**Product**
A ducted 3-inch camera quadcopter: a small craft that films slowly and close to people, indoors and out.

**Who needs it**
Film crews and hobby pilots who fly near actors, guests and furniture, where bare propellers aren't acceptable.

**Volume**
- 3,000 a year

**Size and mass**
- At most 250 mm wide and 230 mm long, without antenna and battery lead
- 295 g without battery and action camera

**Payload and flight**
- Carries 320 g on top: the owner's battery (up to 200 g) and action camera (120 g), both strapped on
- Full thrust at least twice the take-off weight
- Power: six-cell pack, 22.2 V (25.2 V charged), XT60 plug, 620 W lasting

**Close to people**
- Turning propellers can't be touched from the side
- Bumps into walls, people and the ground at 1.5 m/s from any side, and flies on
- Lit, so that the crew can see it from below at dusk

**Pilot's view**
- Carries a 14 mm nano flight camera, tilted by hand from level to at least 30° up
- The lens is protected from flat obstacles
- Live 5.8 GHz picture through an antenna with an SMA thread

**Must fit**
- Bought 75 mm propellers: 1.5 mm pilot, M2 screws on a 5 mm circle
- Standard flight electronics with 20 mm (M2) or 30.5 mm (M3) hole patterns
- The owner's radio receiver, with a four-pin plug and its aerials

**Environment and service**
- Dry weather, some dust
- A broken propeller shroud is changed with hand tools and without soldering

---

**1. What the brief means in newtons**

- Payload: 0.32 kg × 9.81 = 3.1 N. With the craft itself I allow 6.4 N at take-off, or 650 g.
- Thrust: twice that is 12.8 N, or 3.2 N a rotor.
- Bump: ½ × 0.65 kg × (1.5 m/s)² = 0.73 J. Stopped over 4 mm, that is about 180 N on average. This load, not flight, sizes the frame.

**2. Four separate ducts, in two pods**

Hoops round open propellers would be lighter, but fingers pass between thin hoops. A full duct closes the side. One moulding for all four ducts would be about 190 by 215 mm, and one crack would scrap it all. Four equal ducts need one smaller mould, and break singly.

The rotors stand 94.6 mm apart lengthwise and 126.6 mm across. Lengthwise, the 92 mm rims of the upper plates just clear each other. Across, the foam lobes leave 25.2 mm at the narrowest, which just takes 24 mm boards fore and aft. The 36 mm speed controller sits amidships, where the lobes curve away. Using the full 250 mm of width would move each rotor 11 mm out and raise a landing's bending moment at the body by 12 %, with no gain.

**3. A frame with two decks**

Each pod hangs on two body posts, 47.7 mm inboard of its rotors. Landing on a pod's edge puts 180 N about 90 mm outside these posts, or 16,200 N·mm.

- One 2.5 mm plate would take this in bending at two lugs, each 3.8 mm wide beside its hole. Their modulus is 7.9 mm³ together, so the stress is about 2,000 MPa. It fails.
- Two plates 27 mm apart take it as a couple of 600 N. In the 1.5 mm upper plate's lugs that is 600 / 11.0 mm² = 55 MPa.

So each pod has an arm plate below, a ring plate above, and 25 mm standoffs between. That height also hides the rotor: the propeller screws end 22.3 mm above the arm plate.

The base plate is 2.5 mm 7075-T6 aluminium, because it holds M2 threads and carries heat away from the electronics. Carbon laminate does both poorly. The arm plates (2.5 mm) and ring plates (1.5 mm) need neither, so they are carbon: 38 g together, where aluminium would weigh 67 g (1.6 against 2.8 g/cm³).

Left as routed, the ring plates' edges would be sharp, and that close to people I can't accept it. Their outer edges are rounded to 0.5 mm, and the ducts' mouths stand above the inner ones.

The top plate is 2 mm phenolic laminate. At full thrust the payload presses with 3.1 × 2.8 = 9 N. Midway between the body posts, 50 mm apart, that is 112 N·mm. The windows leave 11.4 mm of width there, or 7.6 mm³, so the stress is 15 MPa. In the edge landing this plate also passes the upper 600 N across the body. Its screw holes then bear 300 / (2 × 2) = 75 MPa, which is to be tested.

**4. Duct, light and foam share a few millimetres**

- The throat is 76.8 mm. At the blades the bore is 77 mm, which leaves 1 mm round a 75 mm propeller, or about 0.8 mm when the duct has used its 0.2 mm of play round the standoffs.
- The wall is 1.1 mm of clear polycarbonate. Outside it lie 1.6 mm LEDs facing inward, their tape and a reflective wrap. The wrap ends 0.35 mm short of the standoffs.
- EVA foam, 22 mm tall, sits between the duct's flanges and stands 4.2 mm beyond the plates' ears.
- Eight foam feet, 16 × 5 × 10 mm, stand under the outer spokes, where they hardly obstruct the air. Without them a flat landing would meet bare screw heads with no travel. They reach 6.2 mm below the lowest heads.

**5. Rotor drive**

A 1606 outrunner drives each propeller directly. At 2,700 rpm/V its constant is 0.0035 N·m/A.

| | Needed (estimate) | Available |
|---|---|---|
| Hover, 25,000 rpm | 0.015 N·m | 0.025 N·m at 7 A |
| Full thrust, 42,000 rpm | 0.043 N·m | 0.053 N·m at 15 A, in bursts |

At 42,000 rpm the back-EMF is 15.6 V, well under 22.2 V. Torque passes from the steel flux ring through a press fit into the aluminium bell, and by two screws into the propeller. The shaft carries thrust and side loads, in two 2 × 5 × 2.5 mm bearings. An O-ring under its collar preloads them.

One 5.3 × 2.5 mm arm spoke alone would carry a rotor's 4.5 N at 34 MPa (4.5 × 41 / 5.5). There are three.

**6. Camera cage and tail**

The camera sits in a moulded adapter between two laminate cheeks, 19 mm apart. Wave washers under the pivot screws give friction, and a peg in a curved track stops the tilt at 0° and 35°. Two milled guards arch in front. The lens stays at least 1.7 mm behind their front, and the guards 7 mm behind the foam's.

The tail mount is soft TPU, because it reaches 7.7 mm behind the foam and carries the antenna, which reaches further and is hit first. It holds the SMA socket and the receiver's aerials.

**7. Electronics, leads and heat**

- Speed controller and flight controller stand on rubber grommets on the 20 mm pattern. The base also has the 30.5 mm pattern.
- Transmitter and light regulator lie on thermal pads on the base.
- Motor leads run along each inner spoke and through a notch in the duct's lower edge, so the duct lifts off over them.
- Light strips have three-pin plugs. The regulator's feed carries pack voltage, so it has a five-pin plug that fits no strip socket.
- There is no switch or main fuse. Pulling the XT60 cuts everything.

**Making**

- Base plate: routed aluminium sheet. Arm and ring plates: routed carbon laminate. All have open profiles that small cutters can reach, and a shaped cutter rounds the ring plates' outer edges from both faces. Top plate and cheeks: routed phenolic laminate.
- Ducts: injection moulded, 12,000 a year. Two slides form the channel between the flanges. Thermoforming gives one even wall, not solid flanges.
- Camera adapter: injection moulded polycarbonate. Tail mount: injection moulded TPU, with its slanted holes drilled afterwards.
- Foam: routed from sheet, from both faces. The feet are cut from 10 mm sheet.
- Standoffs and cross bar: 6061-T6 bar, sawn and tapped.
- Guards: milled 7075-T6.
- Motor base and bell: turned and milled 7075-T6. Flux ring: turned and broached. Shaft: turned, hardened and ground.
- Speed controller and flight controller: FR4 boards, their parts placed and reflowed.
- Bought: wound stators, magnets, bearings, balanced propellers, LED strips, camera, transmitter, regulator, antenna, connectors and screws.

**Assembly**

1. Stack screws, arm plates and standoffs go on the base.
2. Motors, built aside, are screwed on from below, and the foam feet are glued under the spokes.
3. Speed controller, flight controller, transmitter and regulator follow.
4. The camera cage and then the tail mount are set on.
5. Strips are wound on the ducts, the ducts pressed into the foam, the pods set down and the strips plugged in.
6. Ring plates and top plate close the frame.
7. The antenna follows, and the propellers come last.

To change a duct, remove eight top-plate screws and four ring-plate screws, unplug its strip and pull the duct up out of the foam. The strip, with its plug, is rewound on the new duct or renewed.

**Check against the brief**

| Target | Verdict |
|---|---|
| 250 × 230 mm | Met: 228 × 204 mm |
| 295 g | Missed: about 310 g estimated, foam feet included. With aluminium arm and ring plates it would be 29 g more. Their narrow lugs must still be drop-tested in carbon. The buyer has to be asked whether 310 g will do; if not, another 15 g has to be found, and the model has no such saving yet |
| 320 g payload | Met in flight only: 15 MPa in the top plate, which has slots for the straps. In a flat landing the payload presses with 118 × 0.32 / 0.65 = 58 N. Resting midway between the body posts, that gives 95 MPa, and peaks are higher; phenolic laminate breaks from about 100 MPa. The cross-shaped window there must be closed, which leaves 27 mm of width and 40 MPa. The model still has the window |
| Thrust twice the weight | To be tested: 18 N against the 6.4 N allowed, in bursts |
| 620 W lasting | To be tested: 28 A × 22.2 V. The speed controller's temperature in flight is unproven |
| No touch from the side | Met: all that turns is at least 4.6 mm below the duct's mouth. Top and bottom stay open |
| Bumps at 1.5 m/s | To be tested, sides and underside. From behind, the antenna takes the first blow: if its stem or socket breaks in the test, it must stand steeper or fold. In a flat landing the feet have 6.2 mm of travel, more than the 4 mm behind my 180 N: 0.73 J / 6.2 mm = 118 N, or 0.18 MPa on their 640 mm². Flat and tilted drops have to show that the foam stops the frame before the screw heads touch, or the feet must be thicker. Peaks will exceed the average of 180 N |
| Lit from below | 60 LEDs shine into clear ducts; brightness to be tested |
| Tilt to 30° | Met: 0 to 35° |
| Lens protected | Met at every tilt |
| 5.8 GHz picture, SMA | Connection met; range to be tested |
| Propellers, hole patterns, plugs, nano camera | Met: 1.5 mm pilot and M2 threads on a 5 mm circle; 20 mm pattern for M2 and 30.5 mm for M3; XT60 and four-pin receiver plug; 14.2 mm opening for the 14 mm camera |
| Owner's receiver | Met: plug and aerial holders are there, and the owner tapes the receiver crosswise under the top plate, behind the stack. Free there are 41 − 22 = 19 mm between battery leads and strap, 25 mm between the foam lobes and 40 − 24.2 = 15.8 mm above the video leads. Common small receivers need about 12 × 22 × 6 mm |
| Dry weather, dust | Windings are open for cooling; dust to be tested |
| Duct change without solder | Met |

**Weak spots still to be mended**

- Two screws hold each propeller, and their nylon thread lock has to get on with polycarbonate. Tightened hubs must be checked for cracks before release; if any crack, the screws need a lower tightening torque.
- Some of the speed controller's chip capacitors may stand up during soldering. Both pads of each need equal copper, so that they melt together.
- The tail mount's mould has steep shut-offs that will wear. They need hardened inserts that can be replaced.

design.py (build123d, millimetres) builds the pieces and their assembly, and ends with product, the parts list, where each made piece names the folder of its shop programs. Its other words: bodies: what moves as one, the first standing still; joins: how the copies of a body hold; joints: a tree, each at 0 in the pose drawn; holds_by: the pair that keeps a setting, or hand, or load; flexible: thin and springy; stops: copies that meet at the end of a range; cables: drawn only; order: each copy with the way it comes from, and how far; show: about six seconds of the product at work; carries: the load of its use; yearly: how many are made in a year; spec: the ratings, loads, sizes and flows of such a product; drives: what moves each axis; tools: tool points with their payload; balances: it walks, flies, swims or balances; tolerances: datums, sizes and fits that matter, by piece. Part 1 of 2:

FILE: design.py
"""Ducted 3-inch camera quadcopter. +x points to the tail, -y is the craft's left side."""

from math import asin, atan2, cos, degrees, hypot, pi, radians, sin, sqrt, tan

from build123d import *


# Layout
MOTOR_X, MOTOR_Y = 47.3, 63.3
SPOKE_IN = 60  # the spoke that points to the body, from the length axis
POST_R = 43.5  # standoffs on the two outer spokes
NOSE_HOLE, MID_HOLE, TAIL_HOLE = (-71.2, 13.1), (25, 15.6), (77.5, 12.1)
M2, M2_CORE, M2_CLEAR, M2_PITCH, M3_CLEAR = 2, 1.6, 2.2, 0.4, 3.2
HEAD_D, HEAD_H, KEY_AF = 3.5, 1.3, 1.3  # M2 button head
BREAK = 0.3

BASE_T, RING_T, TOP_T, CHEEK_T = 2.5, 1.5, 2, 1.5
POST_D, POST_L, POST_THREAD, POST_DRILLED = 3.5, 25, 6, 7.2
SPACER_D, SPACER_T = 5, 1
LIFT = 6.2  # the landing feet hold the lowest screw heads this far above the floor
Z_BASE = LIFT + HEAD_H
Z_ARM = Z_BASE + BASE_T
Z_MOTOR = Z_ARM + BASE_T
Z_RING = Z_MOTOR + POST_L
Z_TOP = Z_RING + RING_T + SPACER_T
TAIL_POST_L = Z_TOP - Z_ARM

DECK_NOSE, DECK_TAIL, DECK_HALF, PRONG_HALF, TAIL_HALF = -74.5, 80.6, 19, 16.2, 15.2
NOSE_FLARE, TAIL_FLARE = (-70, -65), (64, 72)
WAIST_HALF, WAIST_IN, WAIST_OUT = 13.5, 9.5, 13.5
SCALLOP_HALF, SCALLOP_Y = 12, 17.2
BAY, BAY_END = 19, -60  # 19 mm micro camera bay
TAIL_NOTCH_X, TAIL_NOTCH_R = 74.3, 8
SLOT_L, SLOT_W, SLOT_X, SLOT_Y, MID_SLOT_X = 17.8, 4.8, 50.1, 8.6, -44.8
CHEVRON_TIPS, CHEVRON_W, CHEVRON_HALF, CHEVRON_LEAN = (9.8, 22.3), 7.7, 11, 30
CROSS_W, CROSS_HALF, CROSS_LEAN = 5.4, 7.8, 32
PANE_X, PANE_W = 64, 5.7
ROUTED_R, DECK_R = 0.8, 2.5
BASE_NOSE, BASE_HALF, BASE_SHOULDER, BASE_FLARE = -77, 12.5, (30, 41), 3.5
BASE_WINDOW_X, BASE_WINDOW = 57, (30, 15)  # under the regulator and the transmitter
STACK_PITCH, WIDE_STACK_PITCH = 20, 30.5  # the two standard flight-stack patterns

RIM_R, EAR_R, LUG_R, NOTCH_APEX, NOTCH_R = 46, 3, 3, 12, 3
RING_BORE, ARM_BORE = 83.4, 81.4
EDGE_R = 0.5  # on the ring plates' outer edges, which people can touch
ARM_RIM_R, ARM_NOTCH_APEX = 43.4, 6  # the lower rims, under the foam
SPOKE_W, HUB_LOBE_R, HUB_HOLE, HUB_FILLET = 5.3, 2.4, 6, 1.5
HORN, HORN_R = ((-6.5, 7), (-7.6, 3.3), (-12.6, 1.1)), 1.4
MOTOR_PCD = 12  # standard 4 x M2 motor pattern

# Duct, from the underside of the arm plate
DUCT_H, DUCT_WALL, THROAT_R, MOUTH_R, EXIT_R = 29.4, 1.1, 38.4, 40.5, 39.5
THROAT_Z, FLARE_Z, STEP_Z, STEP = 14, 20, 5.5, 0.25
FLANGE_T, FLANGE_R, FLANGE_TAPER, DUCT_EAR_R = 1.5, 43, 0.15, 3
BARB = 1  # the lower flange is bevelled, and leads the duct through the foam
DUCT_DRAFT, DUCT_PLAY = 0.1, 0.25  # the play is on each side, between the moulding and the routed plates
SPOKE_NOTCH_W, LEAD_NOTCH_W, LEAD_NOTCH_H, FLANGE_GAP = 9, 5.2, 1.9, 13
FIT = 0.2

# Light strip: 60 LEDs of the 5050 size a metre, facing inward. The standoffs fall between them.
LED_COUNT, LED_STEP, LED_SIZE, LED_H = 15, 23.2, 5, 1.6
TAPE_W, TAPE_T, TAPE_GAP, Z_LED = 8, 0.2, 26, 23.7
TAPE_R = THROAT_R + DUCT_WALL + LED_H
WRAP_W, WRAP_T, WRAP_NOTCH = 21, 0.1, 3.5

# Bumper
FOAM_R, FOAM_FLAT, FOAM_BLEND, FOAM_NOTCH_R = 50.7, 35, 14, 1.5
FOAM_WINDOW = (14.5, 27.5, 6.8)  # apex, base, half width
FOAM_T = POST_L - 2 * FLANGE_T
FOAM_BORE_R = 42.3  # clear of the wrapped strip, and caught between the duct's flanges
LEAD_RELIEF_R = 45
FEET_L, FEET_W, FEET_H, FEET_R = 16, 5, Z_ARM, 33  # landing feet under the outer spokes

# Camera cage, as (x, z)
GUARD_W, GUARD_OUT, GUARD_IN = 6, (-73.5, 24.6, 17.3), (-74.5, 23.4, 14.5)
GUARD_BACK, GUARD_CHIN, GUARD_STEM, GUARD_FOOT, GUARD_BEVEL = -67.5, 18.2, 2.8, 3.5, 0.5
GUARD_LEG_UNDER, GUARD_LEG_OVER, GUARD_R = (-86, 15.5), (-85.2, 17.8), 1.6
BAR_AT, BAR_D, BAR_LUG_R = (-81, 11.2), 4.5, 3.2
REBATE_FRONT = -84.6
CHEEK_FRONT, CHEEK_R = ((DECK_NOSE, 32.2), (-82.3, 28.6), (-78.8, 23)), 3
CHEEK_TAB = (-73.3, 3, 2)  # centre, length, depth
PIVOT, PIVOT_HOLE, TILT, TILT_MOST = (-76, 24.2), 2.1, 30, 35
CHEEK_ARC, CHEEK_SLOT = ((-77.5, 27.8), (-73.7, 27.7), (-70.2, 26)), (-71.3, 32.5, 5)
PEG_D, PEG_L, PEG_R, PEG_DROP, PEG_TRACK = 2.2, 1.2, 4.4, 20, 2.7  # a peg behind the pivot limits the tilt
CAMERA_W, CAMERA_BACK, CAMERA_FRONT, LENS_D, LENS_FRONT = 14, 4.5, 4, 11.4, 12  # 14 mm nano camera
LENS_FLUTES = 28  # on the lens's lock ring
CAMERA_THREAD, WASHER_D, WASHER_T = 3, 5, 0.5  # wave washers under the pivot screws set the friction
ADAPTER_H, ADAPTER_FRONT, ADAPTER_BACK, ADAPTER_EAR, ADAPTER_DRAFT = 17, 3, 5.6, 6, 1

# Tail mount of 95A TPU, as (x, z)
TAIL_W, SLEEVE_D, SLEEVE_COLLAR, SCALLOP_DEPTH, TAIL_ROOT = 20, 7, 5, 6.5, 84.5
TAIL_DRAFT = 0.6  # moulded
GRIP = 0.2  # sleeves, clip and sockets are so much smaller than what they hold
SEAT, SEAT_LEAN, SEAT_T = (89.5, 35.7), 48, 2.5
TONGUE_ROOT, TONGUE_TIP = 93.3, 100.5
TAIL_KNEE, TAIL_TIP, TAIL_TIP_R = 25.2, (101.3, 14.4), 4.4
CLIP_AT, T_AERIAL_D, CLIP_MOUTH = (99.5, 14.6), 4.8, 3  # the 4.8 mm hub of a receiver's T aerial is pushed in from the side
TAIL_ROOM_W, TAIL_ROOM_BACK, TAIL_ROOM_FLOOR, TAIL_ROOF = 17.4, 98, 20.2, 1.5
HEEL_POCKET_X, HEEL_POCKET = 89.7, (10, 14.5)  # cores the heel from below
TAIL_EYE = (78.3, 4.3, 7)  # centre, half length, half width
SOCKET_AT, SOCKET_WAY, SOCKET_D, SOCKET_L, SOCKET_DEPTH, AERIAL_TUBE_D = (86, 13.2, 17), (0.6, 0.6, 0.5), 5, 7, 5, 3  # for 3 mm aerial tubes
SMA_D, SMA_PITCH, SMA_CLEAR, SMA_HOLES, SMA_HOLE, SMA_SCREW = 6.35, 0.706, 6.5, 12.2, 2.6, 2.5  # SMA, 1/4-36 UNS, two-hole flange
SMA_FLANGE, SMA_PROUD, NUT_AF, NUT_FROM, NUT_TO = (16, 5.8, 1.7), 6.5, 8, 2, 10
ANTENNA_L, POD_D, POD_L = 60, 16, 12

# Motor 1606, from the top of the arm plate
STATOR_D, STATOR_H, STATOR_Z, TEETH = 16, 6, 5.5, 9
COIL_OVER, AIR_GAP = 1.1, 0.2
FOOT_T, FOOT_LOBE_R, NECK_D, TUBE_D, TUBE_BORE = 2.5, 2.1, 7.6, 6.5, 4.2
BEARING_BORE, BEARING_D, BEARING_W, RACE_D, BALL_CIRCLE, BALL_D = 2, 5, 2.5, 3, 3.5, 0.8  # MR52ZZ
SEAT_D, JOURNAL_D = BEARING_D - 0.01, BEARING_BORE + 0.015  # press fits of the bearings and of the shaft in the bell
TUBE_TOP = STATOR_Z + STATOR_H
BELL_D, BELL_FOOT, BELL_SEAM, BELL_RIM, BELL_TOP = 21, 4.7, 13.2, 14.2, 16
SPIGOT_D, RING_WALL, PRESS = 20, 0.9, 0.06  # the spigot's press fit in the flux ring carries the motor's torque
PROP_SEAT_D, BELL_HUB_Z = 7.8, 12.9
WINDOWS, WINDOW_OUT, WINDOW_LONG, WINDOW_SHORT, BELL_SPOKE, WINDOW_R, WINDOW_TURN = 15, 9.2, 4.1, 5.8, 0.6, 0.55, 45
POLES, MAGNET_ARC, MAGNET_H, GLUE = 12, 25, 6.5, 0.03
RIB_W, RIB_H = 0.76, 0.35  # ribs in the flux ring space the magnets
SPIGOT_Z = STATOR_Z + (STATOR_H + MAGNET_H) / 2  # the magnets are pushed in against the bell's spigot
SHAFT_D = BEARING_BORE - 0.01  # slides into the bearings by hand
SHAFT_END, PILOT_D, PILOT_L, LEAD_IN, GROOVE_D, GROOVE_W, CLIP_T, SHIM_T = -1.6, 1.5, 3, 0.5, 1.5, 0.45, 0.4, 0.3
CORD, SQUEEZE = 0.8, 0.15  # an O-ring under the shaft's collar takes up the end play and preloads the bearings
COLLAR_Z = TUBE_TOP + SHIM_T + CORD - SQUEEZE
GROOVE_Z = -SHIM_T - CLIP_T
SHRINK_FROM, SHRINK_L, SHRINK_WALL = 11, 8, 0.3  # heat-shrink sleeve round the three leads
PROP_PCD = 5  # T-mount: 1.5 mm pilot and M2 screws on a 5 mm circle

PROP_HUB_D, PROP_HUB_H, BLADES, BLADE_Z = 9.6, 5, 3, 2.2
BLADE = ((3, 7.6, 22, 3), (6.5, 7.2, 30, 1.9), (10, 8.4, 30, 1.4), (16, 10.6, 26, 1.1), (24, 11.4, 22, 0.9), (31, 10.2, 17, 0.7), (35.5, 7.8, 15, 0.6), (37.4, 4.4, 14, 0.4))  # radius, chord, pitch angle, thickness
AIRFOIL = ((0.08, 0.45, -0.2), (0.3, 0.8, -0.2), (0.65, 0.6, -0.1))  # share of the chord; upper and lower face, in thicknesses

# Electronics
BOARD_T, BOARD_R, BOARD_HOLE = 1.6, 2, 3
ESC_SIZE, FC_SIZE = 36, 30
USB_AT, USB_SHELL, USB_WALL = (-3, 19), (7.5, 2.45, 5), 0.3  # an upright Micro-B socket, reached from above through the right side gap
ESC_TAB, FC_TAB = ((ESC_SIZE / 2, 0), (8, 15)), ((USB_AT[0], FC_SIZE / 2), (12, 14))  # centre and size
GROMMET_D, GROMMET_H, NUT_H, LOCK_NUT_H = 4.4, 6.6, 1.6, 2.8
CLAMP_X, CLAMP_SIZE, CLAMP_Z = -36.5, 8, 3.5
WIRE_D, PHASE_D, BATTERY_D = 0.8, 1.5, 3.3  # 28, 22 and 14 AWG silicone wire
PHASE_PITCH = 1.55
Z_GROMMET = Z_ARM + NUT_H
Z_ESC = Z_GROMMET + (GROMMET_H - BOARD_T) / 2
Z_FC = Z_ESC + GROMMET_H
PHASE_PADS, PHASE_Y = (2, 6, 14.4), 16.3
BATTERY_PAD, BATTERY_HOLE, CAPACITOR_PAD = (19.2, 4.8), 2.2, (20.4, 1.25)
EDGE_PADS, EDGE_PITCH, EDGE_Y = 10, 1.6, 13.7
JST_DEPTH, JST_H, JST_WALL, JST_PLUG, JST_MOUTH, JST_TIGHT = 4.3, 2.9, 0.5, 1.6, 3, 0.03  # JST SH, 1 mm pitch
CAPACITOR_D, CAPACITOR_L, CAPACITOR_X = 10, 16, 25
MODULE_SIZE, MODULE_T, VTX_X, REGULATOR_X = 24, 1, 56, -53  # transmitter and regulator have the 20 mm pattern
PAD_W, PAD_T = 4, 0.5  # thermal pads lead their heat into the base plate
Z_MODULE = Z_ARM + PAD_T
STRIP_PORT_X, STRIP_PORT_Y, FEED_PORT = (3.5, -3.5), 8.2, (8, 3)  # upright sockets of the regulator
FEED_PINS = 5  # the plug with the pack's voltage fits no other socket; its middle three pins are wired
PLUG_AT, PLUG_LEAN, PLUG_WAY, PLUG_TURN = (2.6, 26.6, 54.4), 33, 118, 8
XT60_W, XT60_T, XT60_L, XT60_PITCH, SHEATH_L = 15.7, 8.1, 12.5, 7.2, 10.5  # XT60: plus at the square end (+x), minus at the chamfered one
XT60_WALL, XT60_MOUTH, XT60_PIN, XT60_LOBE = 0.8, 8, 3.5, 1.3


def polar(r, angle):
    return r * cos(radians(angle)), r * sin(radians(angle))


def both_sides(*points):
    return [(x, side * y) for x, y in points for side in (-1, 1)]


def mirrored(half):
    """A closed outline from its half on +y."""
    return [*half, *((x, -y) for x, y in reversed(half) if y)]


def corners(sketch, inside):
    """The sharp inside or outside corners of a sketch."""
    face, found = sketch.face(), []
    for vertex in face.vertices():
        at, ways = Vector(vertex), []
        for edge in face.edges():
            ways += [edge.tangent_at(end) * (1 - 2 * end) for end in (0, 1) if (edge.position_at(end) - at).length < 1e-5]
        between = ways[0] + ways[1]
        if between.length > 0.05 and face.is_inside(at + between.normalized() * 0.02) != inside:
            found.append(vertex)
    return found


MID_HOLES = both_sides(MID_HOLE, (-MID_HOLE[0], MID_HOLE[1]))
DECK_HOLES = MID_HOLES + both_sides(NOSE_HOLE, TAIL_HOLE)
STACK_HOLES = both_sides((-STACK_PITCH / 2, STACK_PITCH / 2), (STACK_PITCH / 2, STACK_PITCH / 2))
WIDE_STACK_HOLES = both_sides((-WIDE_STACK_PITCH / 2, WIDE_STACK_PITCH / 2), (WIDE_STACK_PITCH / 2, WIDE_STACK_PITCH / 2))
MODULE_HOLES = [(x + dx, y) for x in (VTX_X, REGULATOR_X) for dx, y in STACK_HOLES]

# A pod is the pair of ducts on one side. Its origin lies between them, and its +y points to the body.
POD_DUCTS = [Pos(-MOTOR_X, 0) * Rot(0, 0, SPOKE_IN), Pos(MOTOR_X, 0) * Rot(0, 0, 180 - SPOKE_IN)]
OUTER_SPOKES = (120, 240)
POD_POSTS = [tuple((duct * Pos(*polar(POST_R, a))).position)[:2] for duct in POD_DUCTS for a in OUTER_SPOKES]
POD_LUGS = [(side * MID_HOLE[0], MOTOR_Y - MID_HOLE[1]) for side in (-1, 1)]
MOTOR_HOLES = [polar(MOTOR_PCD / 2, 45 + 90 * k) for k in range(4)]
PROP_HOLES = [polar(PROP_PCD / 2, 90 * k) for k in range(4)]


def deck_windows():
    """Chevrons and cross, alike in the top plate and the base plate."""
    sweep_back, cross_run = CHEVRON_HALF * tan(radians(CHEVRON_LEAN)), CROSS_HALF * tan(radians(CROSS_LEAN))
    with BuildSketch() as windows:
        for tip in CHEVRON_TIPS:
            Polygon(*mirrored([(tip + CHEVRON_W, 0), (tip + CHEVRON_W + sweep_back, CHEVRON_HALF), (tip + sweep_back, CHEVRON_HALF), (tip, 0)]), align=None)
        Polygon(*mirrored([(CROSS_W / 2, 0), (cross_run + CROSS_W / 2, CROSS_HALF), (cross_run - CROSS_W / 2, CROSS_HALF), (0, CROSS_W / 2 / tan(radians(CROSS_LEAN)))]), align=None)
        mirror(about=Plane.YZ)
        fillet(windows.vertices(), ROUTED_R)
    return windows.sketch


def strap_slots():
    low, high, pane_run = SLOT_Y - SLOT_W / 2, SLOT_Y + SLOT_W / 2, SLOT_W * tan(radians(CHEVRON_LEAN))
    with BuildSketch() as slots:
        Polygon((PANE_X, low), (PANE_X + PANE_W, low), (PANE_X + PANE_W + pane_run, high), (PANE_X + pane_run, high), align=None)
        mirror(about=Plane.XZ)
        fillet(slots.vertices(), ROUTED_R)
        with Locations(*both_sides((-SLOT_X, SLOT_Y), (SLOT_X, SLOT_Y)), (MID_SLOT_X, 0)):
            SlotOverall(SLOT_L, SLOT_W)
    return slots.sketch


WAIST = [(WAIST_OUT, DECK_HALF), (WAIST_IN, WAIST_HALF), (-WAIST_IN, WAIST_HALF), (-WAIST_OUT, DECK_HALF)]


def deck_outline():
    """The top plate's outline, hollowed beside each duct."""
    scallop_r = (SCALLOP_HALF**2 + (DECK_HALF - SCALLOP_Y) ** 2) / (2 * (DECK_HALF - SCALLOP_Y))
    with BuildSketch() as outline:
        Polygon(*mirrored([(DECK_TAIL, TAIL_HALF), (TAIL_FLARE[1], TAIL_HALF), (TAIL_FLARE[0], DECK_HALF), *WAIST, (NOSE_FLARE[1], DECK_HALF), (NOSE_FLARE[0], PRONG_HALF), (DECK_NOSE, PRONG_HALF)]), align=None)
        with Locations(*both_sides((-MOTOR_X, SCALLOP_Y + scallop_r), (MOTOR_X, SCALLOP_Y + scallop_r))):
            Circle(scallop_r, mode=Mode.SUBTRACT)
        fillet([v for v in outline.vertices() if v.X > DECK_NOSE + 1], DECK_R)
    return outline.sketch


def make_top_plate():
    with BuildPart() as plate:
        with BuildSketch() as outline:
            add(deck_outline())
            with Locations((BAY_END - BAY, 0)):
                SlotOverall(2 * BAY, BAY, mode=Mode.SUBTRACT)
            with Locations((TAIL_NOTCH_X + TAIL_NOTCH_R, 0)):
                Circle(TAIL_NOTCH_R, mode=Mode.SUBTRACT)
            fillet(corners(outline, inside=False), ROUTED_R)
            add([deck_windows(), strap_slots()], mode=Mode.SUBTRACT)
            with Locations(*DECK_HOLES):
                Circle(M2_CLEAR / 2, mode=Mode.SUBTRACT)
        extrude(amount=TOP_T)
    return plate.part


def make_base_plate():
    (wide, narrow), tail = BASE_SHOULDER, TAIL_FLARE[1]
    with BuildPart() as plate:
        with BuildSketch() as outline:
            Polygon(*mirrored([(DECK_TAIL, TAIL_HALF), (tail + BASE_FLARE / 2, TAIL_HALF), (tail - BASE_FLARE / 2, BASE_HALF), (narrow, BASE_HALF), (wide, DECK_HALF), *WAIST, (-wide, DECK_HALF),
                               (-narrow, BASE_HALF), (GUARD_BACK + BASE_FLARE, BASE_HALF), (GUARD_BACK, PRONG_HALF), (BASE_NOSE, PRONG_HALF)]), align=None)
            fillet(outline.vertices(), DECK_R)
            add(deck_windows(), mode=Mode.SUBTRACT)
            with GridLocations(2 * BASE_WINDOW_X, 0, 2, 1):
                RectangleRounded(*BASE_WINDOW, DECK_R, mode=Mode.SUBTRACT)
            with Locations(*MODULE_HOLES):  # tapped
                Circle(M2 / 2, mode=Mode.SUBTRACT)
            with Locations(*DECK_HOLES, *STACK_HOLES):
                Circle(M2_CLEAR / 2, mode=Mode.SUBTRACT)
            with Locations(*WIDE_STACK_HOLES):
                Circle(M3_CLEAR / 2, mode=Mode.SUBTRACT)
            with Locations(*both_sides((CHEEK_TAB[0], (BAY + CHEEK_T) / 2))):  # slots for the cheeks' tabs
                SlotCenterToCenter(CHEEK_TAB[1], CHEEK_T + FIT, mode=Mode.SUBTRACT)
        extrude(amount=BASE_T)
    return plate.part


def figure_eight(rim_r, apex):
    """Two rims with the web between them, ears for the standoffs and lugs toward the body."""
    flank = degrees(asin(rim_r / hypot(MOTOR_X, apex)) - atan2(apex, MOTOR_X))
    touch_x, touch_y = MOTOR_X - rim_r * sin(radians(flank)), rim_r * cos(radians(flank))
    with BuildSketch() as eight:
        with Locations(*POD_DUCTS):
            Circle(rim_r)
        Polygon(*mirrored([(touch_x, touch_y), (0, apex), (-touch_x, touch_y)]), align=None)
        for x, y in POD_LUGS:
            with Locations((x, y)):
                Rectangle(2 * LUG_R, y / 2, align=(Align.CENTER, Align.MAX))
        with Locations(*POD_LUGS):
            Circle(LUG_R)
        with Locations(*POD_POSTS):
            Circle(EAR_R)
        fillet(corners(eight, inside=True), NOTCH_R)
        with Locations(*POD_POSTS, *POD_LUGS):
            Circle(M2_CLEAR / 2, mode=Mode.SUBTRACT)
    return eight.sketch


def make_ring_plate():
    with BuildPart() as plate:
        with BuildSketch():
            add(figure_eight(RIM_R, NOTCH_APEX))
            with Locations(*POD_DUCTS):
                Circle(RING_BORE / 2, mode=Mode.SUBTRACT)
        extrude(amount=RING_T)
        fillet([e for side in (0, -1) for e in plate.faces().sort_by(Axis.Z)[side].outer_wire().edges()], EDGE_R)
    return plate.part


def spoke_windows():
    """What is cut from a rim to leave three spokes and the motor's hub with its horn."""
    with BuildSketch() as spider:
        Circle(RIM_R)
        Circle(ARM_BORE / 2, mode=Mode.SUBTRACT)
        with PolarLocations(POST_R / 2, 3):
            Rectangle(POST_R, SPOKE_W)
        lobe = MOTOR_HOLES[0][0] + HUB_LOBE_R
        Polygon(*mirrored([(lobe, lobe), (-MOTOR_HOLES[0][0], lobe), *HORN]), align=None)
        fillet([v for v in corners(spider, inside=False) if v.X > 0], HUB_LOBE_R)
        fillet(corners(spider, inside=False), HORN_R)
        fillet(corners(spider, inside=True), HUB_FILLET)
        Circle(HUB_HOLE / 2, mode=Mode.SUBTRACT)
        with Locations(*MOTOR_HOLES):
            Circle(M2_CLEAR / 2, mode=Mode.SUBTRACT)
    return [Face(wire) for wire in spider.face().inner_wires()]


def make_arm_plate():
    windows = spoke_windows()
    with BuildPart() as plate:
        with BuildSketch():
            add(figure_eight(ARM_RIM_R, ARM_NOTCH_APEX))
            with Locations(*POD_DUCTS):
                add(windows, mode=Mode.SUBTRACT)
        extrude(amount=BASE_T)
    return plate.part


DUCT_SEAT, DUCT_SHOULDER = BASE_T, BASE_T + POST_L
DUCT_EARS = [polar(POST_R, a) for a in OUTER_SPOKES]


def duct_bore():
    """The bore's profile from the exit up to the mouth: a stepped diffuser, the throat and a flared inlet."""
    with BuildLine() as bore:
        Polyline((EXIT_R, 0), (EXIT_R - DUCT_DRAFT, STEP_Z), (EXIT_R - DUCT_DRAFT - STEP, STEP_Z + STEP), (THROAT_R, THROAT_Z - LED_SIZE / 2), (THROAT_R, THROAT_Z + LED_SIZE / 2),
                 (THROAT_R + DUCT_DRAFT, FLARE_Z))
        TangentArc((THROAT_R + DUCT_DRAFT, FLARE_Z), (MOUTH_R, DUCT_H), tangent=(DUCT_DRAFT, FLARE_Z - THROAT_Z))
    return bore.line


def make_duct():
    waist, skirt, lip = THROAT_R + DUCT_WALL, ARM_BORE / 2 - DUCT_PLAY, RING_BORE / 2 - DUCT_PLAY
    low, high = DUCT_SEAT + FLANGE_T, DUCT_SHOULDER - FLANGE_T
    with BuildPart() as duct:
        with BuildSketch(Plane.XZ) as section:
            with BuildLine():
                add(duct_bore())
                Polyline((MOUTH_R, DUCT_H), (lip - DUCT_DRAFT / 2, DUCT_H), (lip, DUCT_SHOULDER), (FLANGE_R, DUCT_SHOULDER), (FLANGE_R, high), (lip - DUCT_WALL / 2, high - FLANGE_TAPER),
                         (waist + DUCT_DRAFT, FLARE_Z), (waist, THROAT_Z + LED_SIZE / 2), (waist, THROAT_Z - LED_SIZE / 2), (skirt, low + FLANGE_TAPER), (FLANGE_R, low),
                         (FLANGE_R, DUCT_SEAT + BARB), (FLANGE_R - BARB, DUCT_SEAT), (skirt, DUCT_SEAT), (skirt - DUCT_DRAFT, 0), (EXIT_R, 0))
            make_face()
            fillet(section.vertices().group_by(Axis.Y)[-1], BREAK)
            fillet([v for v in section.vertices() if min(abs(v.Y - z) for z in (low + FLANGE_TAPER, high - FLANGE_TAPER)) < 1e-3], DUCT_WALL / 2)
            fillet([v for v in section.vertices() if v.X < lip + FIT and min(abs(v.Y - z) for z in (DUCT_SEAT, DUCT_SHOULDER)) < 1e-3], DUCT_PLAY)
        revolve(axis=Axis.Z)
        with BuildSketch(Plane.XY.offset(high)):  # ears round the standoffs
            with Locations(*DUCT_EARS):
                Circle(DUCT_EAR_R)
            Circle(FLANGE_R - FLANGE_T, mode=Mode.SUBTRACT)
        extrude(amount=FLANGE_T)
        add(duct_notches(), mode=Mode.SUBTRACT)
        add(duct_post_holes(), mode=Mode.SUBTRACT)
    return duct.part


def duct_post_holes():
    with BuildPart() as holes:
        with BuildSketch(Plane.XY.offset(DUCT_SEAT)):
            with Locations(*DUCT_EARS):
                Circle(POST_D / 2 + FIT)
        extrude(amount=POST_L)
    return holes.part


def duct_notches():
    """Notches for the three spokes, and the way for the leads over the inner one."""
    with BuildPart() as notches:
        with BuildSketch():
            with PolarLocations(POST_R, 3):
                Rectangle(2 * (POST_R - THROAT_R) + 2, SPOKE_NOTCH_W)
        extrude(amount=DUCT_SEAT)
        with Locations((POST_R, 0, DUCT_SEAT)):
            Box(2 * (POST_R - THROAT_R) + 2, LEAD_NOTCH_W, LEAD_NOTCH_H, align=(Align.CENTER, Align.CENTER, Align.MIN))
        with Locations((ARM_BORE / 2, 0, DUCT_SEAT)):
            Box(RIM_R - ARM_BORE / 2, FLANGE_GAP, LEAD_NOTCH_H, align=(Align.MIN, Align.CENTER, Align.MIN))
    return notches.part


def make_bumper():
    apex, foot, half = FOAM_WINDOW
    with BuildPart() as bumper:
        with BuildSketch() as outline:
            with Locations(*POD_DUCTS):
                Circle(FOAM_R)
            Rectangle(MOTOR_X, FOAM_FLAT, align=(Align.CENTER, Align.MAX))
            fillet([v for v in corners(outline, inside=True) if v.Y < 0], FOAM_BLEND)
            fillet(corners(outline, inside=True), FOAM_NOTCH_R)
            with BuildSketch(mode=Mode.SUBTRACT) as window:
                Polygon((0, -apex), (-half, -foot), (half, -foot), align=None)
                fillet(window.vertices(), FOAM_NOTCH_R)
        extrude(amount=FOAM_T)
        with BuildSketch() as bore:
            Circle(FOAM_BORE_R)
            for a in OUTER_SPOKES:  # the standoffs lie in grooves of the bore
                with Locations(polar(POST_R - 1, a)):
                    SlotCenterToCenter(2, POST_D + FIT, rotation=a)
            with Locations((THROAT_R, 0)):  # room for the strip's lead
                RectangleRounded(2 * (LEAD_RELIEF_R - THROAT_R), FLANGE_GAP, FOAM_NOTCH_R)
        extrude([place * bore.face() for place in POD_DUCTS], amount=FOAM_T, mode=Mode.SUBTRACT)
    return bumper.part


def make_landing_foot():
    """It hangs from its origin, and lies along x under a spoke."""
    with BuildPart() as foot:
        Box(FEET_L, FEET_W, FEET_H, align=(Align.CENTER, Align.CENTER, Align.MAX))
    return foot.part


def standoff(d, length):
    with BuildPart() as post:
        Cylinder(d / 2, length, align=(Align.CENTER, Align.CENTER, Align.MIN))
        chamfer(post.edges().filter_by(GeomType.CIRCLE), BREAK / 2)
        with Locations(Pos(0, 0, length), Rot(180, 0, 0)):
            CounterBoreHole(M2_CORE / 2, M2 / 2, POST_THREAD, POST_DRILLED)
    return post.part


def make_standoff():
    return standoff(POST_D, POST_L)


def make_tail_standoff():
    return standoff(POST_D, TAIL_POST_L)


def make_cross_bar():
    return standoff(BAR_D, BAY)


def on_arc(arc, x=None, z=None):
    """The point of the guard's arc at that x (on top) or z (in front)."""
    cx, cz, r = arc
    return (x, cz + sqrt(r**2 - (x - cx) ** 2)) if z is None else (cx - sqrt(r**2 - (z - cz) ** 2), z)


def guard_outline():
    brow, chin = on_arc(GUARD_OUT, x=DECK_NOSE - FIT / 2), on_arc(GUARD_OUT, z=GUARD_CHIN)
    roof, jaw = on_arc(GUARD_IN, z=Z_TOP - GUARD_STEM), on_arc(GUARD_IN, z=GUARD_CHIN + 1.5)
    instep, sole = (BAR_AT[0] + 1, Z_ARM + GUARD_FOOT), (BAR_AT[0], Z_ARM)
    with BuildSketch() as outline:
        with BuildLine():
            RadiusArc(brow, chin, -GUARD_OUT[2])
            Polyline(chin, GUARD_LEG_UNDER, (BAR_AT[0] - BAR_LUG_R + 1, BAR_AT[1]), sole, (GUARD_BACK, Z_ARM), (GUARD_BACK, instep[1]), instep, GUARD_LEG_OVER, jaw)
            RadiusArc(jaw, roof, GUARD_IN[2])
            Polyline(roof, (GUARD_BACK, roof[1]), (GUARD_BACK, Z_TOP), (brow[0], Z_TOP), brow)
        make_face()
        with Locations(BAR_AT):
            Circle(BAR_LUG_R)
        fillet([v for v in corners(outline, inside=True) if v.Y < Z_TOP - 1], GUARD_R)
    return outline.sketch


def guard_rebate():
    """Where the cheek lies in the guard's inner face."""
    with BuildSketch() as rebate:
        with Locations((DECK_NOSE - FIT / 2, PIVOT[1])):
            Rectangle(BAY, BAY, align=(Align.MIN, Align.MIN))
        with Locations((REBATE_FRONT, 0)):
            Rectangle(2 * BAY, PIVOT[1] - 4, align=(Align.MIN, Align.MIN))
    return rebate.sketch


def guard(side):
    """Drawn flat: x as in the craft, y its height, and z from the inner face outward."""
    with BuildPart() as part:
        extrude(guard_outline(), amount=GUARD_W, dir=(0, 0, 1))
        chamfer([e for e in part.edges().filter_by(GeomType.CIRCLE) if abs(e.radius - GUARD_OUT[2]) < 1e-3], GUARD_BEVEL)
        extrude(guard_rebate(), amount=CHEEK_T, mode=Mode.SUBTRACT)
        with Locations((*BAR_AT, GUARD_W)):
            Hole(M2_CLEAR / 2)
        with Locations(Location((NOSE_HOLE[0], Z_TOP, NOSE_HOLE[1] - BAY / 2), (-90, 0, 0))):
            Hole(M2 / 2)
        if side < 0:
            mirror(about=Plane.XY, mode=Mode.REPLACE)
    return part.part


def make_left_guard():
    return guard(1)


def make_right_guard():
    return guard(-1)


def make_cheek():
    """The camera's side plate, drawn flat like the guard."""
    tab_x, tab_l, tab_depth = CHEEK_TAB
    with BuildPart() as cheek:
        with BuildSketch() as outline:
            Polygon((GUARD_BACK, Z_ARM), (GUARD_BACK, Z_TOP), (DECK_NOSE, Z_TOP), *CHEEK_FRONT, (BAR_AT[0] - BAR_LUG_R + 1, BAR_AT[1] + 1), (BAR_AT[0], Z_ARM), align=None)
            fillet([v for v in outline.vertices() if GUARD_CHIN < v.Y < Z_TOP - 1], CHEEK_R)
            with Locations(BAR_AT):
                Circle(BAR_LUG_R - BREAK)
            fillet(corners(outline, inside=True), ROUTED_R)
            with Locations((tab_x, Z_ARM)):
                Rectangle(tab_l, tab_depth, align=(Align.CENTER, Align.MAX))
                with GridLocations(tab_l + 2 * ROUTED_R, 0, 2, 1):  # cutter reliefs beside the tab
                    Circle(ROUTED_R, mode=Mode.SUBTRACT)
            with BuildLine(mode=Mode.PRIVATE) as path:
                ThreePointArc(*CHEEK_ARC)
            SlotArc(path.edge(), M2_CLEAR, mode=Mode.SUBTRACT)
            with Locations(CHEEK_SLOT[:2]):
                SlotOverall(CHEEK_SLOT[2], M2, rotation=90, mode=Mode.SUBTRACT)
            with Locations(PIVOT):
                Circle(PIVOT_HOLE / 2, mode=Mode.SUBTRACT)
            overrun = degrees((PEG_TRACK - PEG_D) / 2 / PEG_R)
            with BuildLine(mode=Mode.PRIVATE) as track:
                CenterArc(PIVOT, PEG_R, -PEG_DROP - overrun, 2 * overrun - TILT_MOST)
            SlotArc(track.edge(), PEG_TRACK, mode=Mode.SUBTRACT)
            with Locations(BAR_AT):
                Circle(M2_CLEAR / 2, mode=Mode.SUBTRACT)
        extrude(amount=CHEEK_T)
    return cheek.part


def make_camera_adapter():
    """A frame round the camera, with the lens along z and the pivot along y."""
    with BuildPart() as adapter:
        with BuildSketch():
            RectangleRounded(ADAPTER_H, ADAPTER_H, HUB_FILLET)
        extrude(amount=ADAPTER_FRONT, taper=ADAPTER_DRAFT)
        with BuildSketch():
            RectangleRounded(ADAPTER_H, ADAPTER_H, HUB_FILLET)
        extrude(amount=-ADAPTER_BACK, taper=ADAPTER_DRAFT)
        with Locations((0, 0, ADAPTER_FRONT)):
            Box(ADAPTER_EAR, BAY, ADAPTER_FRONT + ADAPTER_BACK, align=(Align.CENTER, Align.CENTER, Align.MAX))
        with Locations(Location((-PEG_R * sin(radians(PEG_DROP)), 0, -PEG_R * cos(radians(PEG_DROP))), (90, 0, 0))):
            Cylinder(PEG_D / 2, BAY + 2 * PEG_L)
        for depth in (ADAPTER_FRONT, -ADAPTER_BACK):
            with BuildSketch():
                RectangleRounded(CAMERA_W + FIT, CAMERA_W + FIT, BREAK)
            extrude(amount=depth, taper=-ADAPTER_DRAFT, mode=Mode.SUBTRACT)
        with Locations(Rot(90, 0, 0)):
            Hole(M2_CLEAR / 2)
    return adapter.part


CAMERA_PORT = Pos(-JST_H / 2, 0, -CAMERA_BACK) * Rot(0, 90, 0)


def make_camera():
    with BuildPart() as camera:
        with BuildSketch(Plane.XY.offset(-CAMERA_BACK)):
            RectangleRounded(CAMERA_W, CAMERA_W, 1)
        extrude(amount=CAMERA_BACK + CAMERA_FRONT)
        with BuildSketch(Plane.XZ):
            r, z = LENS_D / 2, LENS_FRONT
            Polygon((0, CAMERA_FRONT), (r - 1, CAMERA_FRONT), (r - 1, z - 5.5), (r - 0.3, z - 5.5), (r - 0.3, z - 3.6), (r - 1, z - 3.6), (r - 1, z - 3), (r, z - 3), (r, z - 0.4), (r - 0.4, z), (r - 1.2, z), (2, z - 0.7), (0, z - 0.7), align=None)
        revolve(axis=Axis.Z)
        with BuildSketch(Plane.XY.offset(CAMERA_FRONT)):
            with PolarLocations(r - BREAK, LENS_FLUTES):
                Circle(BREAK)
        extrude(amount=LENS_FRONT - CAMERA_FRONT - 3.5, mode=Mode.SUBTRACT)
        with Locations((0, 0, LENS_FRONT - 2.8)):
            Sphere(2.6)
        with Locations(*(Location((0, side * CAMERA_W / 2, 0), (-side * 90, 0, 0)) for side in (-1, 1))):
            Hole(M2 / 2, CAMERA_THREAD)
        with Locations(CAMERA_PORT):
            add(jst_mouth(3), mode=Mode.SUBTRACT)
    return camera.part


SEAT_PLANE = Plane((SEAT[0], 0, SEAT[1]), x_dir=(0, 1, 0), z_dir=(cos(radians(SEAT_LEAN)), 0, sin(radians(SEAT_LEAN))))
TAIL_FLOOR = Plane.XY.offset(Z_ARM)
SOCKET_MOUTHS = [Plane((SOCKET_AT[0], side * SOCKET_AT[1], SOCKET_AT[2]), x_dir=(-side * SOCKET_WAY[1], SOCKET_WAY[0], 0), z_dir=(SOCKET_WAY[0], side * SOCKET_WAY[1], SOCKET_WAY[2])) for side in (-1, 1)]


def tail_room():
    """The room behind the seat, open to the front, and the scallops that bare the standoffs between the sleeves' collars."""
    front = TAIL_HOLE[0] - SLEEVE_D
    with BuildPart() as room:
        with BuildSketch(Plane.YZ.offset(front)):
            with Locations((0, TAIL_ROOM_FLOOR)):
                Rectangle(TAIL_ROOM_W, Z_TOP - TAIL_ROOF - TAIL_ROOM_FLOOR, align=(Align.CENTER, Align.MIN))
        extrude(amount=TAIL_ROOM_BACK - front, taper=TAIL_DRAFT)
        split(bisect_by=SEAT_PLANE.offset(-SEAT_T), keep=Keep.BOTTOM)
        with BuildSketch():
            SlotOverall(2 * TAIL_ROOM_BACK, TAIL_ROOM_W)
        extrude(amount=Z_TOP, mode=Mode.INTERSECT)
        with BuildSketch(Plane.XZ):
            with Locations((TAIL_HOLE[0] - SLEEVE_D / 2, Z_ARM + TAIL_POST_L / 2)):
                SlotOverall(TAIL_POST_L - 2 * SLEEVE_COLLAR, 2 * SCALLOP_DEPTH, rotation=90)
                Rectangle(SLEEVE_D, TAIL_POST_L - 2 * SLEEVE_COLLAR, align=(Align.MAX, Align.CENTER))
        extrude(amount=TAIL_W, both=True)
    return room.part


def tail_moulding():
    """The tail mount before its slanted holes, drawn where it sits."""
    post_x, post_y = TAIL_HOLE
    with BuildPart() as tail:
        with BuildSketch(TAIL_FLOOR):
            with Locations((TAIL_TIP[0], 0)):
                Rectangle(2 * TAIL_W, TAIL_W)
        extrude(amount=TAIL_POST_L, taper=TAIL_DRAFT)
        with BuildSketch(Plane.XZ):  # heel
            tip = (TAIL_TIP[0] + TAIL_TIP_R * cos(radians(SEAT_LEAN)), TAIL_TIP[1] + TAIL_TIP_R * sin(radians(SEAT_LEAN)))
            with BuildLine():
                Polyline((TAIL_TIP[0], Z_ARM), (SEAT[0], Z_ARM), (SEAT[0], TAIL_KNEE + 3), (TONGUE_ROOT, TAIL_KNEE + 3))
                RadiusArc((TONGUE_ROOT, TAIL_KNEE + 3), (TONGUE_ROOT + 2.4, TAIL_KNEE - 1.6), -6)
                Line((TONGUE_ROOT + 2.4, TAIL_KNEE - 1.6), tip)
                RadiusArc(tip, (TAIL_TIP[0], Z_ARM), TAIL_TIP_R)
            make_face()
        extrude(amount=TAIL_W, both=True, mode=Mode.INTERSECT)
        with BuildSketch(TAIL_FLOOR):
            Polygon(*mirrored([(TONGUE_ROOT, TAIL_W / 2), (TAIL_ROOT, TAIL_W / 2), (TAIL_ROOT - 3, post_y + SLEEVE_D / 2), (post_x, post_y + SLEEVE_D / 2), (post_x - SLEEVE_D / 2, post_y - SLEEVE_D / 2), (TAIL_EYE[0] - TAIL_EYE[1] - TAIL_ROOF, SLEEVE_D / 2)]), align=None)
            with Locations(*both_sides(TAIL_HOLE)):
                Circle(SLEEVE_D / 2)
            with BuildLine():
                ThreePointArc((TONGUE_ROOT, -TAIL_W / 2), (TONGUE_TIP, 0), (TONGUE_ROOT, TAIL_W / 2))
                Line((TONGUE_ROOT, TAIL_W / 2), (TONGUE_ROOT, -TAIL_W / 2))
            make_face()
        extrude(amount=TAIL_POST_L, taper=TAIL_DRAFT)
        split(bisect_by=SEAT_PLANE, keep=Keep.BOTTOM)
        with BuildSketch(Plane.XZ):  # clip for a receiver's aerial
            with Locations(CLIP_AT):
                Circle((T_AERIAL_D - GRIP) / 2)
                Rectangle(CLIP_MOUTH, 2 * T_AERIAL_D, align=(Align.CENTER, Align.MAX))
        extrude(amount=TAIL_W, both=True, mode=Mode.SUBTRACT)
        with Locations(*SOCKET_MOUTHS):
            Cylinder(SOCKET_D / 2, SOCKET_L, align=(Align.CENTER, Align.CENTER, Align.MAX))
        add(tail_room(), mode=Mode.SUBTRACT)
        with BuildSketch(TAIL_FLOOR):
            with Locations((HEEL_POCKET_X, 0)):
                RectangleRounded(*HEEL_POCKET, DECK_R)
        extrude(amount=TAIL_ROOM_FLOOR - SEAT_T - Z_ARM, taper=TAIL_DRAFT, mode=Mode.SUBTRACT)
        with BuildSketch(TAIL_FLOOR):
            with Locations(*both_sides(TAIL_HOLE)):
                Circle((POST_D - GRIP) / 2)
            with Locations((TAIL_EYE[0], 0)):
                Ellipse(*TAIL_EYE[1:])
        extrude(amount=TAIL_POST_L, mode=Mode.SUBTRACT)
    return tail.part


def make_tail_mount():
    with BuildPart() as tail:
        add(tail_moulding())
        with Locations(*SOCKET_MOUTHS):
            Hole((AERIAL_TUBE_D - GRIP) / 2, SOCKET_DEPTH)
        with Locations(SEAT_PLANE):
            Hole(SMA_CLEAR / 2, SEAT_T)
            with GridLocations(SMA_HOLES, 0, 2, 1):
                Hole((SMA_SCREW + FIT) / 2, SEAT_T)
    return tail.part


def make_antenna_socket():
    """Its origin is on the seat's outer face."""
    with BuildPart() as socket:
        with BuildSketch(Plane.XY.offset(-SEAT_T)):
            SlotOverall(*SMA_FLANGE[:2])
            with GridLocations(SMA_HOLES, 0, 2, 1):
                Circle(SMA_HOLE / 2, mode=Mode.SUBTRACT)
        extrude(amount=-SMA_FLANGE[2])
        with BuildSketch(Plane.XY.offset(-SEAT_T)):
            Circle(SMA_D / 2)
        extrude(amount=SEAT_T + SMA_PROUD)
        with BuildSketch(Plane.XY.offset(-SEAT_T)):
            Circle(1.4)
        extrude(amount=-SMA_FLANGE[2] - 2)
    return socket.part


def make_antenna_plug():
    with BuildPart() as plug:
        with BuildSketch(Plane.XY.offset(NUT_FROM + 2)):
            RegularPolygon(NUT_AF / 2, 6, major_radius=False)
        extrude(amount=NUT_TO - NUT_FROM - 2)
        with BuildSketch(Plane.XZ):
            Polygon((0, NUT_FROM), (NUT_AF, NUT_FROM), (NUT_AF, NUT_TO - 2.5), (NUT_AF / 2 - BREAK, NUT_TO), (0, NUT_TO), align=None)
        revolve(axis=Axis.Z, mode=Mode.INTERSECT)
        with BuildSketch(Plane.XY.offset(NUT_FROM)):
            Circle(NUT_AF / 2 - FIT)
        extrude(amount=2)
        with Locations(Location((0, 0, NUT_FROM), (180, 0, 0))):
            Hole(SMA_D / 2, SMA_PROUD - NUT_FROM)
    return plug.part

def make_antenna():
    neck = ANTENNA_L - POD_L
    with BuildPart() as antenna:
        with BuildSketch(Plane.XZ) as profile:
            Polygon((0, NUT_TO), (2.6, NUT_TO), (2.6, 20), (2.3, 21), (2.3, 27), (1.7, 28), (1.7, neck - 4), (2.4, neck - 3.5), (2.8, neck - 0.5), (POD_D / 2, neck), (POD_D / 2, ANTENNA_L), (0, ANTENNA_L), align=None)
            fillet(profile.vertices().group_by(Axis.X)[-1], 1.2)
        revolve(axis=Axis.Z)
    return antenna.part


def motor_foot():
    with BuildSketch() as foot:
        Circle(NECK_D / 2 + 1)
        for angle in (45, 135):
            SlotCenterToCenter(MOTOR_PCD, 2 * FOOT_LOBE_R, rotation=angle)
        fillet(corners(foot, inside=True), HUB_FILLET)
    return foot.sketch


def make_motor_base():
    with BuildPart() as base:
        extrude(motor_foot(), amount=FOOT_T)
        with BuildSketch(Plane.XZ):
            Polygon((0, FOOT_T), (NECK_D / 2, FOOT_T), (NECK_D / 2, STATOR_Z), (TUBE_D / 2, STATOR_Z), (TUBE_D / 2, TUBE_TOP - BREAK), (TUBE_D / 2 - FIT, TUBE_TOP), (0, TUBE_TOP), align=None)
        revolve(axis=Axis.Z)
        with Locations(Pos(0, 0, TUBE_TOP), Rot(180, 0, 0)):
            CounterBoreHole(TUBE_BORE / 2, SEAT_D / 2, BEARING_W)
        chamfer([e for e in base.edges().filter_by(GeomType.CIRCLE) if abs(e.radius - SEAT_D / 2) < 1e-3 and not 1 < e.center().Z < TUBE_TOP - 1], BREAK / 2)
        with Locations(*MOTOR_HOLES):
            Hole(M2 / 2)
    return base.part


def ring(bore, d, height):
    with BuildPart() as part:
        with BuildSketch():
            Circle(d / 2)
            Circle(bore / 2, mode=Mode.SUBTRACT)
        extrude(amount=height)
    return part.part


def make_bearing_outer():
    with BuildPart() as outer:
        add(ring(RACE_D + 0.1, BEARING_D, BEARING_W))
        chamfer(outer.edges().filter_by(GeomType.CIRCLE).group_by(SortBy.RADIUS)[-1], BREAK / 2)
        with Locations((0, 0, BEARING_W / 2)):
            Torus(BALL_CIRCLE / 2, BALL_D / 2 + GLUE, mode=Mode.SUBTRACT)
    return outer.part


def make_bearing_inner():
    with BuildPart() as inner:
        add(ring(BEARING_BORE, RACE_D, BEARING_W))
        with Locations((0, 0, BEARING_W / 2)):
            Torus(BALL_CIRCLE / 2, BALL_D / 2)
    return inner.part


def make_shim():
    return ring(BEARING_BORE + 0.1, RACE_D, SHIM_T)


def make_preload_ring():
    with BuildPart() as o_ring:
        Torus((BEARING_BORE + CORD) / 2, CORD / 2)
    return o_ring.part


def make_lead_sleeve():
    """It lies along x on the inner spoke."""
    with BuildPart() as sleeve:
        with BuildSketch(Plane((SHRINK_FROM, 0, PHASE_D / 2 + SHRINK_WALL), x_dir=(0, 1, 0), z_dir=(1, 0, 0))):
            SlotCenterToCenter(2 * PHASE_PITCH, PHASE_D + 2 * SHRINK_WALL)
            SlotCenterToCenter(2 * PHASE_PITCH, PHASE_D, mode=Mode.SUBTRACT)
        extrude(amount=SHRINK_L)
    return sleeve.part


def make_spacer():
    return ring(M2_CLEAR, SPACER_D, SPACER_T)


def make_spring_washer():
    return ring(M2_CLEAR, WASHER_D, WASHER_T)


def make_stator_core():
    with BuildPart() as core:
        with BuildSketch(Plane.XY.offset(STATOR_Z)):
            Circle(STATOR_D / 2)
            Circle(STATOR_D / 2 - 0.7, mode=Mode.SUBTRACT)
            with PolarLocations(STATOR_D / 2, TEETH, start_angle=180 / TEETH):
                Rectangle(2, 1.2, mode=Mode.SUBTRACT)
            with PolarLocations(STATOR_D / 2 - 2.5, TEETH):
                Rectangle(4, 1.4)
            Circle(TUBE_D / 2 + 0.9)
            Circle(TUBE_D / 2 + GLUE, mode=Mode.SUBTRACT)
        extrude(amount=STATOR_H)
        chamfer([e for e in core.edges().filter_by(GeomType.CIRCLE) if e.radius < TUBE_D / 2 + 0.1], FIT)
    return core.part


def make_stator_winding():
    inner, outer = TUBE_D / 2 + 1, STATOR_D / 2 - 1
    with BuildPart() as coil:
        for r, width in ((inner, 2.8), (outer, 4.2)):
            with BuildSketch(Plane((r, 0, STATOR_Z + STATOR_H / 2), x_dir=(0, 1, 0), z_dir=(1, 0, 0))):
                RectangleRounded(width, STATOR_H + 2 * COIL_OVER, 1.2)
        loft()
        with Locations((inner, 0, STATOR_Z + STATOR_H / 2)):
            Box(STATOR_D, 1.4, STATOR_H, mode=Mode.SUBTRACT)
    with BuildPart() as winding:
        with PolarLocations(0, TEETH):
            add(coil.part)
        with Locations((0, 0, STATOR_Z - COIL_OVER + BREAK)):  # the wires that link the coils
            Torus(inner + 0.7, 0.45)
    return winding.part


def magnet_seats():
    """The flux ring's bore, with a seat for each magnet between two ribs."""
    seat_r = BELL_D / 2 - RING_WALL
    with BuildSketch() as bore:
        Circle(seat_r)
        with PolarLocations(seat_r, POLES, start_angle=(MAGNET_ARC + 360 / POLES) / 2):
            Rectangle(4 * RIB_H, RIB_W, mode=Mode.SUBTRACT)
        Circle(seat_r - RIB_H)
    return bore.sketch


def make_flux_ring():
    outer, inner = BELL_D / 2, BELL_D / 2 - RING_WALL - RIB_H
    with BuildPart() as flux:
        with BuildSketch(Plane.XZ):
            Polygon((inner, BELL_FOOT), (outer - BREAK, BELL_FOOT), (outer, BELL_FOOT + BREAK), (outer, BELL_SEAM), (SPIGOT_D / 2 + BREAK / 2, BELL_SEAM),
                    (SPIGOT_D / 2, BELL_SEAM - BREAK / 2), (SPIGOT_D / 2, SPIGOT_Z - FIT), (inner, SPIGOT_Z - FIT), align=None)
        revolve(axis=Axis.Z)
        extrude(magnet_seats(), amount=BELL_SEAM, mode=Mode.SUBTRACT)
    return flux.part


def make_magnet():
    inner, outer = STATOR_D / 2 + AIR_GAP, BELL_D / 2 - RING_WALL - GLUE
    with BuildPart() as magnet:
        with BuildSketch(Plane.XZ):
            with Locations((inner, STATOR_Z + STATOR_H / 2)):
                Rectangle(outer - inner, MAGNET_H, align=(Align.MIN, Align.CENTER))
        revolve(axis=Axis.Z, revolution_arc=MAGNET_ARC)
    return magnet.part


def bell_profile():
    """Conical web, spigot and rim, as (radius, z)."""
    rim = BELL_D / 2
    return [(0, BELL_HUB_Z), (WINDOW_OUT, BELL_HUB_Z), (WINDOW_OUT, SPIGOT_Z), ((SPIGOT_D + PRESS) / 2 - FIT, SPIGOT_Z),
            ((SPIGOT_D + PRESS) / 2, SPIGOT_Z + BREAK), ((SPIGOT_D + PRESS) / 2, BELL_SEAM), (rim, BELL_SEAM), (rim, BELL_RIM - 0.5), (rim - 0.5, BELL_RIM), (WINDOW_OUT, BELL_RIM), (PROP_SEAT_D / 2, BELL_TOP), (0, BELL_TOP)]


def bell_window(root, root_r):
    """A window on the x axis, between two spokes of even width."""
    half = radians(180 / WINDOWS)
    with BuildSketch() as window:
        Polygon(*mirrored([(r, r * tan(half) - BELL_SPOKE / 2 / cos(half)) for r in (BELL_D / 2, root)]), align=None)
        Circle(WINDOW_OUT, mode=Mode.INTERSECT)
        fillet(window.vertices().group_by(Axis.X)[0], root_r)
        fillet(corners(window, inside=False), WINDOW_R)
    return window.face()


def bell_windows():
    """Five long windows, with two short ones between each pair, leave five forked spokes."""
    long, short = bell_window(WINDOW_LONG, WINDOW_R), bell_window(WINDOW_SHORT, 2 * WINDOW_R)
    return [(short if k % 3 else long).rotate(Axis.Z, WINDOW_TURN + 360 / WINDOWS * k) for k in range(WINDOWS)]


def make_bell():
    windows = bell_windows()
    with BuildPart() as bell:
        with BuildSketch(Plane.XZ):
            Polygon(*bell_profile(), align=None)
        revolve(axis=Axis.Z)
        with BuildSketch(Plane.XY.offset(BELL_HUB_Z)):
            add(windows)
        extrude(amount=BELL_TOP - BELL_HUB_Z, mode=Mode.SUBTRACT)
        with Locations(Location((0, 0, BELL_HUB_Z), (180, 0, 0))):
            CounterSinkHole(BEARING_BORE / 2, BEARING_BORE / 2 + FIT, counter_sink_angle=90)
        with Locations(*((*at, BELL_TOP) for at in PROP_HOLES)):
            Hole(M2 / 2, BELL_TOP - BELL_HUB_Z)
    return bell.part


def shaft_profile():
    """The shaft is pressed into the bell from below, up to its collar."""
    r, seat, groove, end = SHAFT_D / 2, JOURNAL_D / 2, GROOVE_Z + GROOVE_W, BELL_TOP + PILOT_L
    return [(0, SHAFT_END), (r - FIT, SHAFT_END), (r, SHAFT_END + FIT), (r, GROOVE_Z), (GROOVE_D / 2, GROOVE_Z), (GROOVE_D / 2, groove), (r, groove), (r, COLLAR_Z), (RACE_D / 2, COLLAR_Z),
            (RACE_D / 2, BELL_HUB_Z), (seat, BELL_HUB_Z), (seat, BELL_TOP - LEAD_IN), (PILOT_D / 2, BELL_TOP), (PILOT_D / 2, end - FIT), (PILOT_D / 2 - FIT, end), (0, end)]


def make_shaft():
    with BuildPart() as shaft:
        with BuildSketch(Plane.XZ):
            Polygon(*shaft_profile(), align=None)
        revolve(axis=Axis.Z)
    return shaft.part


def make_clip():
    with BuildPart() as clip:
        with BuildSketch():
            Circle(2)
            Circle(GROOVE_D / 2, mode=Mode.SUBTRACT)
            Rectangle(2, 1.28, align=(Align.MIN, Align.CENTER), mode=Mode.SUBTRACT)
        extrude(amount=CLIP_T)
    return clip.part


def propeller(hand):
    """hand 1 turns anticlockwise seen from above. The bore is a push fit on the shaft's pilot."""
    with BuildPart() as blade:
        for r, chord, pitch, thickness in BLADE:
            with BuildSketch(Plane((r, 0, BLADE_Z), x_dir=(0, -hand * cos(radians(pitch)), -sin(radians(pitch))), z_dir=(-hand, 0, 0))):
                with BuildLine():
                    for face in (1, 2):
                        Spline((-chord / 2, 0), *(((point[0] - 0.5) * chord, point[face] * thickness) for point in AIRFOIL), (chord / 2, 0))
                make_face()
        loft()
    with BuildPart() as prop:
        Cone(PROP_HUB_D / 2, PROP_HUB_D / 2 - DUCT_DRAFT, PROP_HUB_H, align=(Align.CENTER, Align.CENTER, Align.MIN))
        with PolarLocations(0, BLADES, start_angle=90):
            add(blade.part)
        Hole(PILOT_D / 2)
        with Locations(*PROP_HOLES[::2]):
            Hole(M2_CLEAR / 2)
    return prop.part


def make_ccw_propeller():
    return propeller(1)


def make_cw_propeller():
    return propeller(-1)


def make_led_tape():
    with BuildPart() as tape:
        with BuildSketch(Plane.XZ.rotated((0, 0, TAPE_GAP / 2))):
            with Locations((TAPE_R, 0)):
                Rectangle(TAPE_T, TAPE_W, align=(Align.MIN, Align.CENTER))
        revolve(axis=Axis.Z, revolution_arc=360 - TAPE_GAP)
    return tape.part


def make_strip_wrap():
    """Reflective tape, which binds the strip and throws its light back into the duct."""
    with BuildPart() as wrap:
        Cylinder(TAPE_R + TAPE_T + WRAP_T, WRAP_W)
        Hole(TAPE_R + TAPE_T)
        with Locations((TAPE_R, 0, -WRAP_W / 2)):  # way out for the strip's lead
            Box(2 * LED_SIZE, FLANGE_GAP, 2 * WRAP_NOTCH, mode=Mode.SUBTRACT)
    return wrap.part


def make_leds():
    """The strip's LEDs, and the data track that links them."""
    span = LED_STEP * (LED_COUNT - 1)
    with BuildPart() as leds:
        with BuildSketch():
            with PolarLocations(TAPE_R - LED_H, LED_COUNT, start_angle=180 - span / 2, angular_range=span, endpoint=True):
                Rectangle(LED_H, LED_SIZE, align=(Align.MIN, Align.CENTER))
            Circle(TAPE_R, mode=Mode.INTERSECT)
        extrude(amount=LED_SIZE / 2, both=True)
        with BuildSketch(Plane.XZ.rotated((0, 0, 180 - span / 2))):
            with Locations((TAPE_R, 0)):
                Rectangle(TAPE_T, 0.4, align=(Align.MAX, Align.CENTER))
        revolve(axis=Axis.Z, revolution_arc=span)
    return leds.part


def board_outline(size, tab):
    with BuildSketch() as outline:
        Rectangle(size, size)
        with Locations(tab[0]):
            Rectangle(*tab[1])
        fillet(outline.vertices(), BOARD_R / 2)
        with Locations(*STACK_HOLES):
            Circle(BOARD_HOLE / 2, mode=Mode.SUBTRACT)
    return outline.sketch


def make_speed_controller():
    with BuildPart() as board:
        extrude(board_outline(ESC_SIZE, ESC_TAB), amount=BOARD_T)
        with Locations(*both_sides(BATTERY_PAD)):
            Hole(BATTERY_HOLE / 2)
    return board.part


def make_flight_controller():
    with BuildPart() as board:
        extrude(board_outline(FC_SIZE, FC_TAB), amount=BOARD_T)
    return board.part


def make_grommet():
    with BuildPart() as grommet:
        add(ring(M2, GROMMET_D, GROMMET_H))
        with Locations((0, 0, Z_ESC - Z_GROMMET)):
            add(ring(BOARD_HOLE, GROMMET_D + 1, BOARD_T), mode=Mode.SUBTRACT)
    return grommet.part


def jst_mouth(pins, tight=0):
    """The hollow of a socket. It opens at the origin and faces +x."""
    with BuildPart() as mouth:
        with Locations((0, 0, JST_WALL)):
            Box(JST_MOUTH, pins + 2 - 2 * JST_WALL + tight, JST_H - 2 * JST_WALL, align=(Align.MAX, Align.CENTER, Align.MIN))
    return mouth.part


def jst_socket(pins):
    with BuildPart() as socket:
        Box(JST_DEPTH, pins + 2, JST_H, align=(Align.MAX, Align.CENTER, Align.MIN))
        add(jst_mouth(pins), mode=Mode.SUBTRACT)
    return socket.part


def jst_plug(pins):
    with BuildPart() as plug:
        add(jst_mouth(pins, JST_TIGHT))
        with Locations((0, 0, FIT)):
            Box(JST_PLUG, pins + 2, JST_H - FIT, align=(Align.MIN, Align.CENTER, Align.MIN))
    return plug.part
